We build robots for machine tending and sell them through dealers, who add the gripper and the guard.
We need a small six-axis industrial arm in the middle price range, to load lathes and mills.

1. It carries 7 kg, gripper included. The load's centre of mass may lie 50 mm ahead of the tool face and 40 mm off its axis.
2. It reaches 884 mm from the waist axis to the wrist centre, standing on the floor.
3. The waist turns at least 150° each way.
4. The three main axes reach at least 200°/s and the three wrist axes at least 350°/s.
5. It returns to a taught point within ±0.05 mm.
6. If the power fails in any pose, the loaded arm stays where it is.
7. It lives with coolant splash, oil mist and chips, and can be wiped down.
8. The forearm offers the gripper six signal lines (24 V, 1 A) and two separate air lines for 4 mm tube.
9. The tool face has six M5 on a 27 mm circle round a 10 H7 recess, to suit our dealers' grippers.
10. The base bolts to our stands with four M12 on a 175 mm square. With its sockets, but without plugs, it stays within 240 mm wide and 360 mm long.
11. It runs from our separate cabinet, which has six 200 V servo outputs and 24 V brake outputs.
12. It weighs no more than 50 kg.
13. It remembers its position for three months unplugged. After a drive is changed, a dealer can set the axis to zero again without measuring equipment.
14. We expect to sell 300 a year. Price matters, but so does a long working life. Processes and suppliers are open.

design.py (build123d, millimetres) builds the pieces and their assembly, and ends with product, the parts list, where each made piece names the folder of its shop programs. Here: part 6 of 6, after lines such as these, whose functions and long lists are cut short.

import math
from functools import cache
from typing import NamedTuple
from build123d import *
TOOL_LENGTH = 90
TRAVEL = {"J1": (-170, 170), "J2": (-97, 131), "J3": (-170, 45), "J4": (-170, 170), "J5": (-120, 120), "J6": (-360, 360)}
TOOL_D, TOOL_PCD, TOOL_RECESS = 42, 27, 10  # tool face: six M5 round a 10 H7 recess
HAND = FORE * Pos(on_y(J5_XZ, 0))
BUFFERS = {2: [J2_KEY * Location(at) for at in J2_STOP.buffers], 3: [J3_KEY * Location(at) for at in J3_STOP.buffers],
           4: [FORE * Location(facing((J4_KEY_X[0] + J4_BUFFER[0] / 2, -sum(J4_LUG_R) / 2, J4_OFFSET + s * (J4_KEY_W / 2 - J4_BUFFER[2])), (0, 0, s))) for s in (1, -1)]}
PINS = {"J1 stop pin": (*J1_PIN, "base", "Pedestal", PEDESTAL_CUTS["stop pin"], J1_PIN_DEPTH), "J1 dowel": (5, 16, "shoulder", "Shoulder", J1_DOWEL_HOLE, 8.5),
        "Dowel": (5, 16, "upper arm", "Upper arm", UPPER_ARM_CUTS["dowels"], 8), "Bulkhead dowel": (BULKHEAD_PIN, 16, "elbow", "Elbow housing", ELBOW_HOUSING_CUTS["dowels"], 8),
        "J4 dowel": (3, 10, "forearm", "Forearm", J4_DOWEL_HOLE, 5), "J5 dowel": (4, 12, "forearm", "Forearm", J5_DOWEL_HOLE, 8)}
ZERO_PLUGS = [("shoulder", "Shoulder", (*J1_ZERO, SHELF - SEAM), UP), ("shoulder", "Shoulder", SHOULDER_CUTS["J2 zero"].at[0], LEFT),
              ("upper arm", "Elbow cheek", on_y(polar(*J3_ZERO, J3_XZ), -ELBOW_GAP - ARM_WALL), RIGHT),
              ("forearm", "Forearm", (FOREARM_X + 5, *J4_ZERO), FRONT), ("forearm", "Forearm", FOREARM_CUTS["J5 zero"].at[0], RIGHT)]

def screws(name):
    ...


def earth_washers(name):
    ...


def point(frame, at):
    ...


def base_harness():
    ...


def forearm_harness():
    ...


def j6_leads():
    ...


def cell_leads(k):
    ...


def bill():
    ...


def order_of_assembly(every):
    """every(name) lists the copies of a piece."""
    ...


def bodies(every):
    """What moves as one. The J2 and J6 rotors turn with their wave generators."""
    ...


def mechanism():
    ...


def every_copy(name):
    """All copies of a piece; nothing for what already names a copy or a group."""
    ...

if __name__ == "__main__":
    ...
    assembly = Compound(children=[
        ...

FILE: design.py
        *screws("Power socket screw"),  # Power socket screw
        *screws("Signal socket screw"),  # Signal socket screw
        *screws("Board screw"),  # Board screw
        *screws("Strap screw"),  # Strap screw
        *screws("J1 output screw"),  # J1 output screw
        *screws("Lid screw"),  # Lid screw
        *screws("J2 cap screw"),  # J2 cap screw
        *screws("J2 journal screw"),  # J2 journal screw
        *screws("Left shoulder screw"),  # Left shoulder screw
        *screws("Right shoulder screw"),  # Right shoulder screw
        *screws("Shoulder earth screw"),  # Shoulder earth screw
        *screws("J2 spline screw"),  # J2 spline screw
        *screws("J3 flange screw"),  # J3 flange screw
        *screws("J3 plate screw"),  # J3 plate screw
        *screws("Cheek screw"),  # Cheek screw
        *screws("Arm cover screw"),  # Arm cover screw
        *screws("Left elbow screw"),  # Left elbow screw
        *screws("Right elbow screw"),  # Right elbow screw
        *screws("J3 spline screw"),  # J3 spline screw
        *screws("Bulkhead screw"),  # Bulkhead screw
        *screws("J4 flange screw"),  # J4 flange screw
        *screws("J4 mount screw"),  # J4 mount screw
        *screws("J3 journal screw"),  # J3 journal screw
        *screws("Roller screw"),  # Roller screw
        *screws("Elbow earth screw"),  # Elbow earth screw
        *screws("Forearm earth screw"),  # Forearm earth screw
        *screws("Tongue screw"),  # Tongue screw
        *screws("J4 pulley screw"),  # J4 pulley screw
        *screws("J4 output screw"),  # J4 output screw
        *screws("J5 plate screw"),  # J5 plate screw
        *screws("J5 flange screw"),  # J5 flange screw
        *screws("J5 cap screw"),  # J5 cap screw
        *screws("J5 journal screw"),  # J5 journal screw
        *screws("Clip screw"),  # Clip screw
        *screws("User socket screw"),  # User socket screw
        *screws("Left forearm screw"),  # Left forearm screw
        *screws("Right forearm screw"),  # Right forearm screw
        *screws("J5 spline screw"),  # J5 spline screw
        *screws("J6 flange screw"),  # J6 flange screw
        *screws("J1 motor screw"),  # J1 motor screw
        *screws("J2 motor screw"),  # J2 motor screw
        *screws("J3 motor screw"),  # J3 motor screw
        *screws("J4 motor screw"),  # J4 motor screw
        *screws("J5 motor screw"),  # J5 motor screw
        *screws("J6 motor screw"),  # J6 motor screw
        *screws("J2 end screw"),  # J2 end screw
        *screws("J6 end screw"),  # J6 end screw
        *screws("Bracket screw"),  # Bracket screw
        *screws("J2 stop screw"),  # J2 stop screw
        *screws("J3 stop screw"),  # J3 stop screw
        *screws("J4 stop screw"),  # J4 stop screw
        *screws("J4 lug screw"),  # J4 lug screw
        *screws("Belt cover screw"),  # Belt cover screw
        *screws("Wrist earth screw"),  # Wrist earth screw
        *earth_washers("Earth washer"),  # Earth washer
        *earth_washers("Wrist earth washer"),  # Wrist earth washer
    ])

    product = {
        "name": "Six-axis industrial arm, 7 kg, 900 mm class",
        "yearly": 300,
        "pieces": bill(),
        "bodies": bodies(every_copy),
        "joins": [["J1 cable tube-1", "Shoulder-1", "press"], ["J4 cable tube-1", "Forearm-1", "press"], ["J6 grease cap-1", "J6 reducer output-1", "press"],
                  ["Cell pad-1", "Cell strap-1", "glue"], ["Arm gasket-1", "Arm cover-1", "glue"], ["Stop block-1", "J1 stop pin-1", "press"],
                  ["Key hole cap-1", "Forearm-1", "press"],
                  *([copy, f"{piece}-1", "glue"] for name, piece in (("Left cheek seal", "Shoulder"), ("Right cheek seal", "Shoulder"), ("Shelf seal", "Shoulder"),
                                                                    ("Short shelf seal", "Shoulder"), *((f"J{j} buffer", f"J{j} stop key") for j in BUFFERS)) for copy in every_copy(name)),
                  *([copy, f"{piece}-1", "press"] for copy, (_, piece, *_) in zip(every_copy("Zero plug"), ZERO_PLUGS)),
                  ["Power hood-1", "Power socket-1", "clamp"],  # latched by the connector's own clip, which isn't drawn
                  *([copy, f"{piece}-1", "press"] for name, (_, _, _, piece, *_) in PINS.items() for copy in every_copy(name)),
                  *([f"J{j} bearing outer ring-1", f"{piece}-1", "press"] for j, piece in ((2, "Upper arm"), (3, "Elbow housing"), (5, "Wrist body"))),
                  *([f"J{j} {part}-1", f"J{j} {piece}-1", "press"] for j in (3, 5) for part, piece in (
                      ("input bearing inner ring", "input shaft"), ("tail bearing inner ring", "input shaft"), ("input bearing outer ring", "cap"), ("shaft seal", "cap")))],
        **mechanism(),
        "tools": [{"on": "J6 reducer output-1", "at": point(HAND, (TOOL_LENGTH, 0, 0)), "payload_kg": 7}],
        "harnesses": [base_harness(), forearm_harness(), j6_leads(), cell_leads(1), cell_leads(2)],
        "order": order_of_assembly(every_copy),
        "show": [{"move": {"J1": -45, "J2": 5, "J3": 10, "J5": 23}, "seconds": 1.2}, {"move": {"J2": 15, "J3": 8, "J5": 15, "J6": 90}, "seconds": 0.7},
                 {"move": {"J2": -25, "J3": -5, "J5": 68}, "seconds": 0.9}, {"move": {"J1": 130, "J2": -50, "J3": -25, "J4": 90, "J5": -60, "J6": -270}, "seconds": 1.6},
                 {"move": {"J2": -15, "J3": -30, "J4": -90, "J5": 40}, "seconds": 1.1}, {"move": dict.fromkeys(TRAVEL, 0), "seconds": 1.5}],
        "stands": False, "mounted": ["Pedestal-1"],  # bolted down with four M12, inside a guard
        "spec": {"grams": 40000, "mates": [["J6 reducer output-1", f"PCD {TOOL_PCD}"]]},
    }
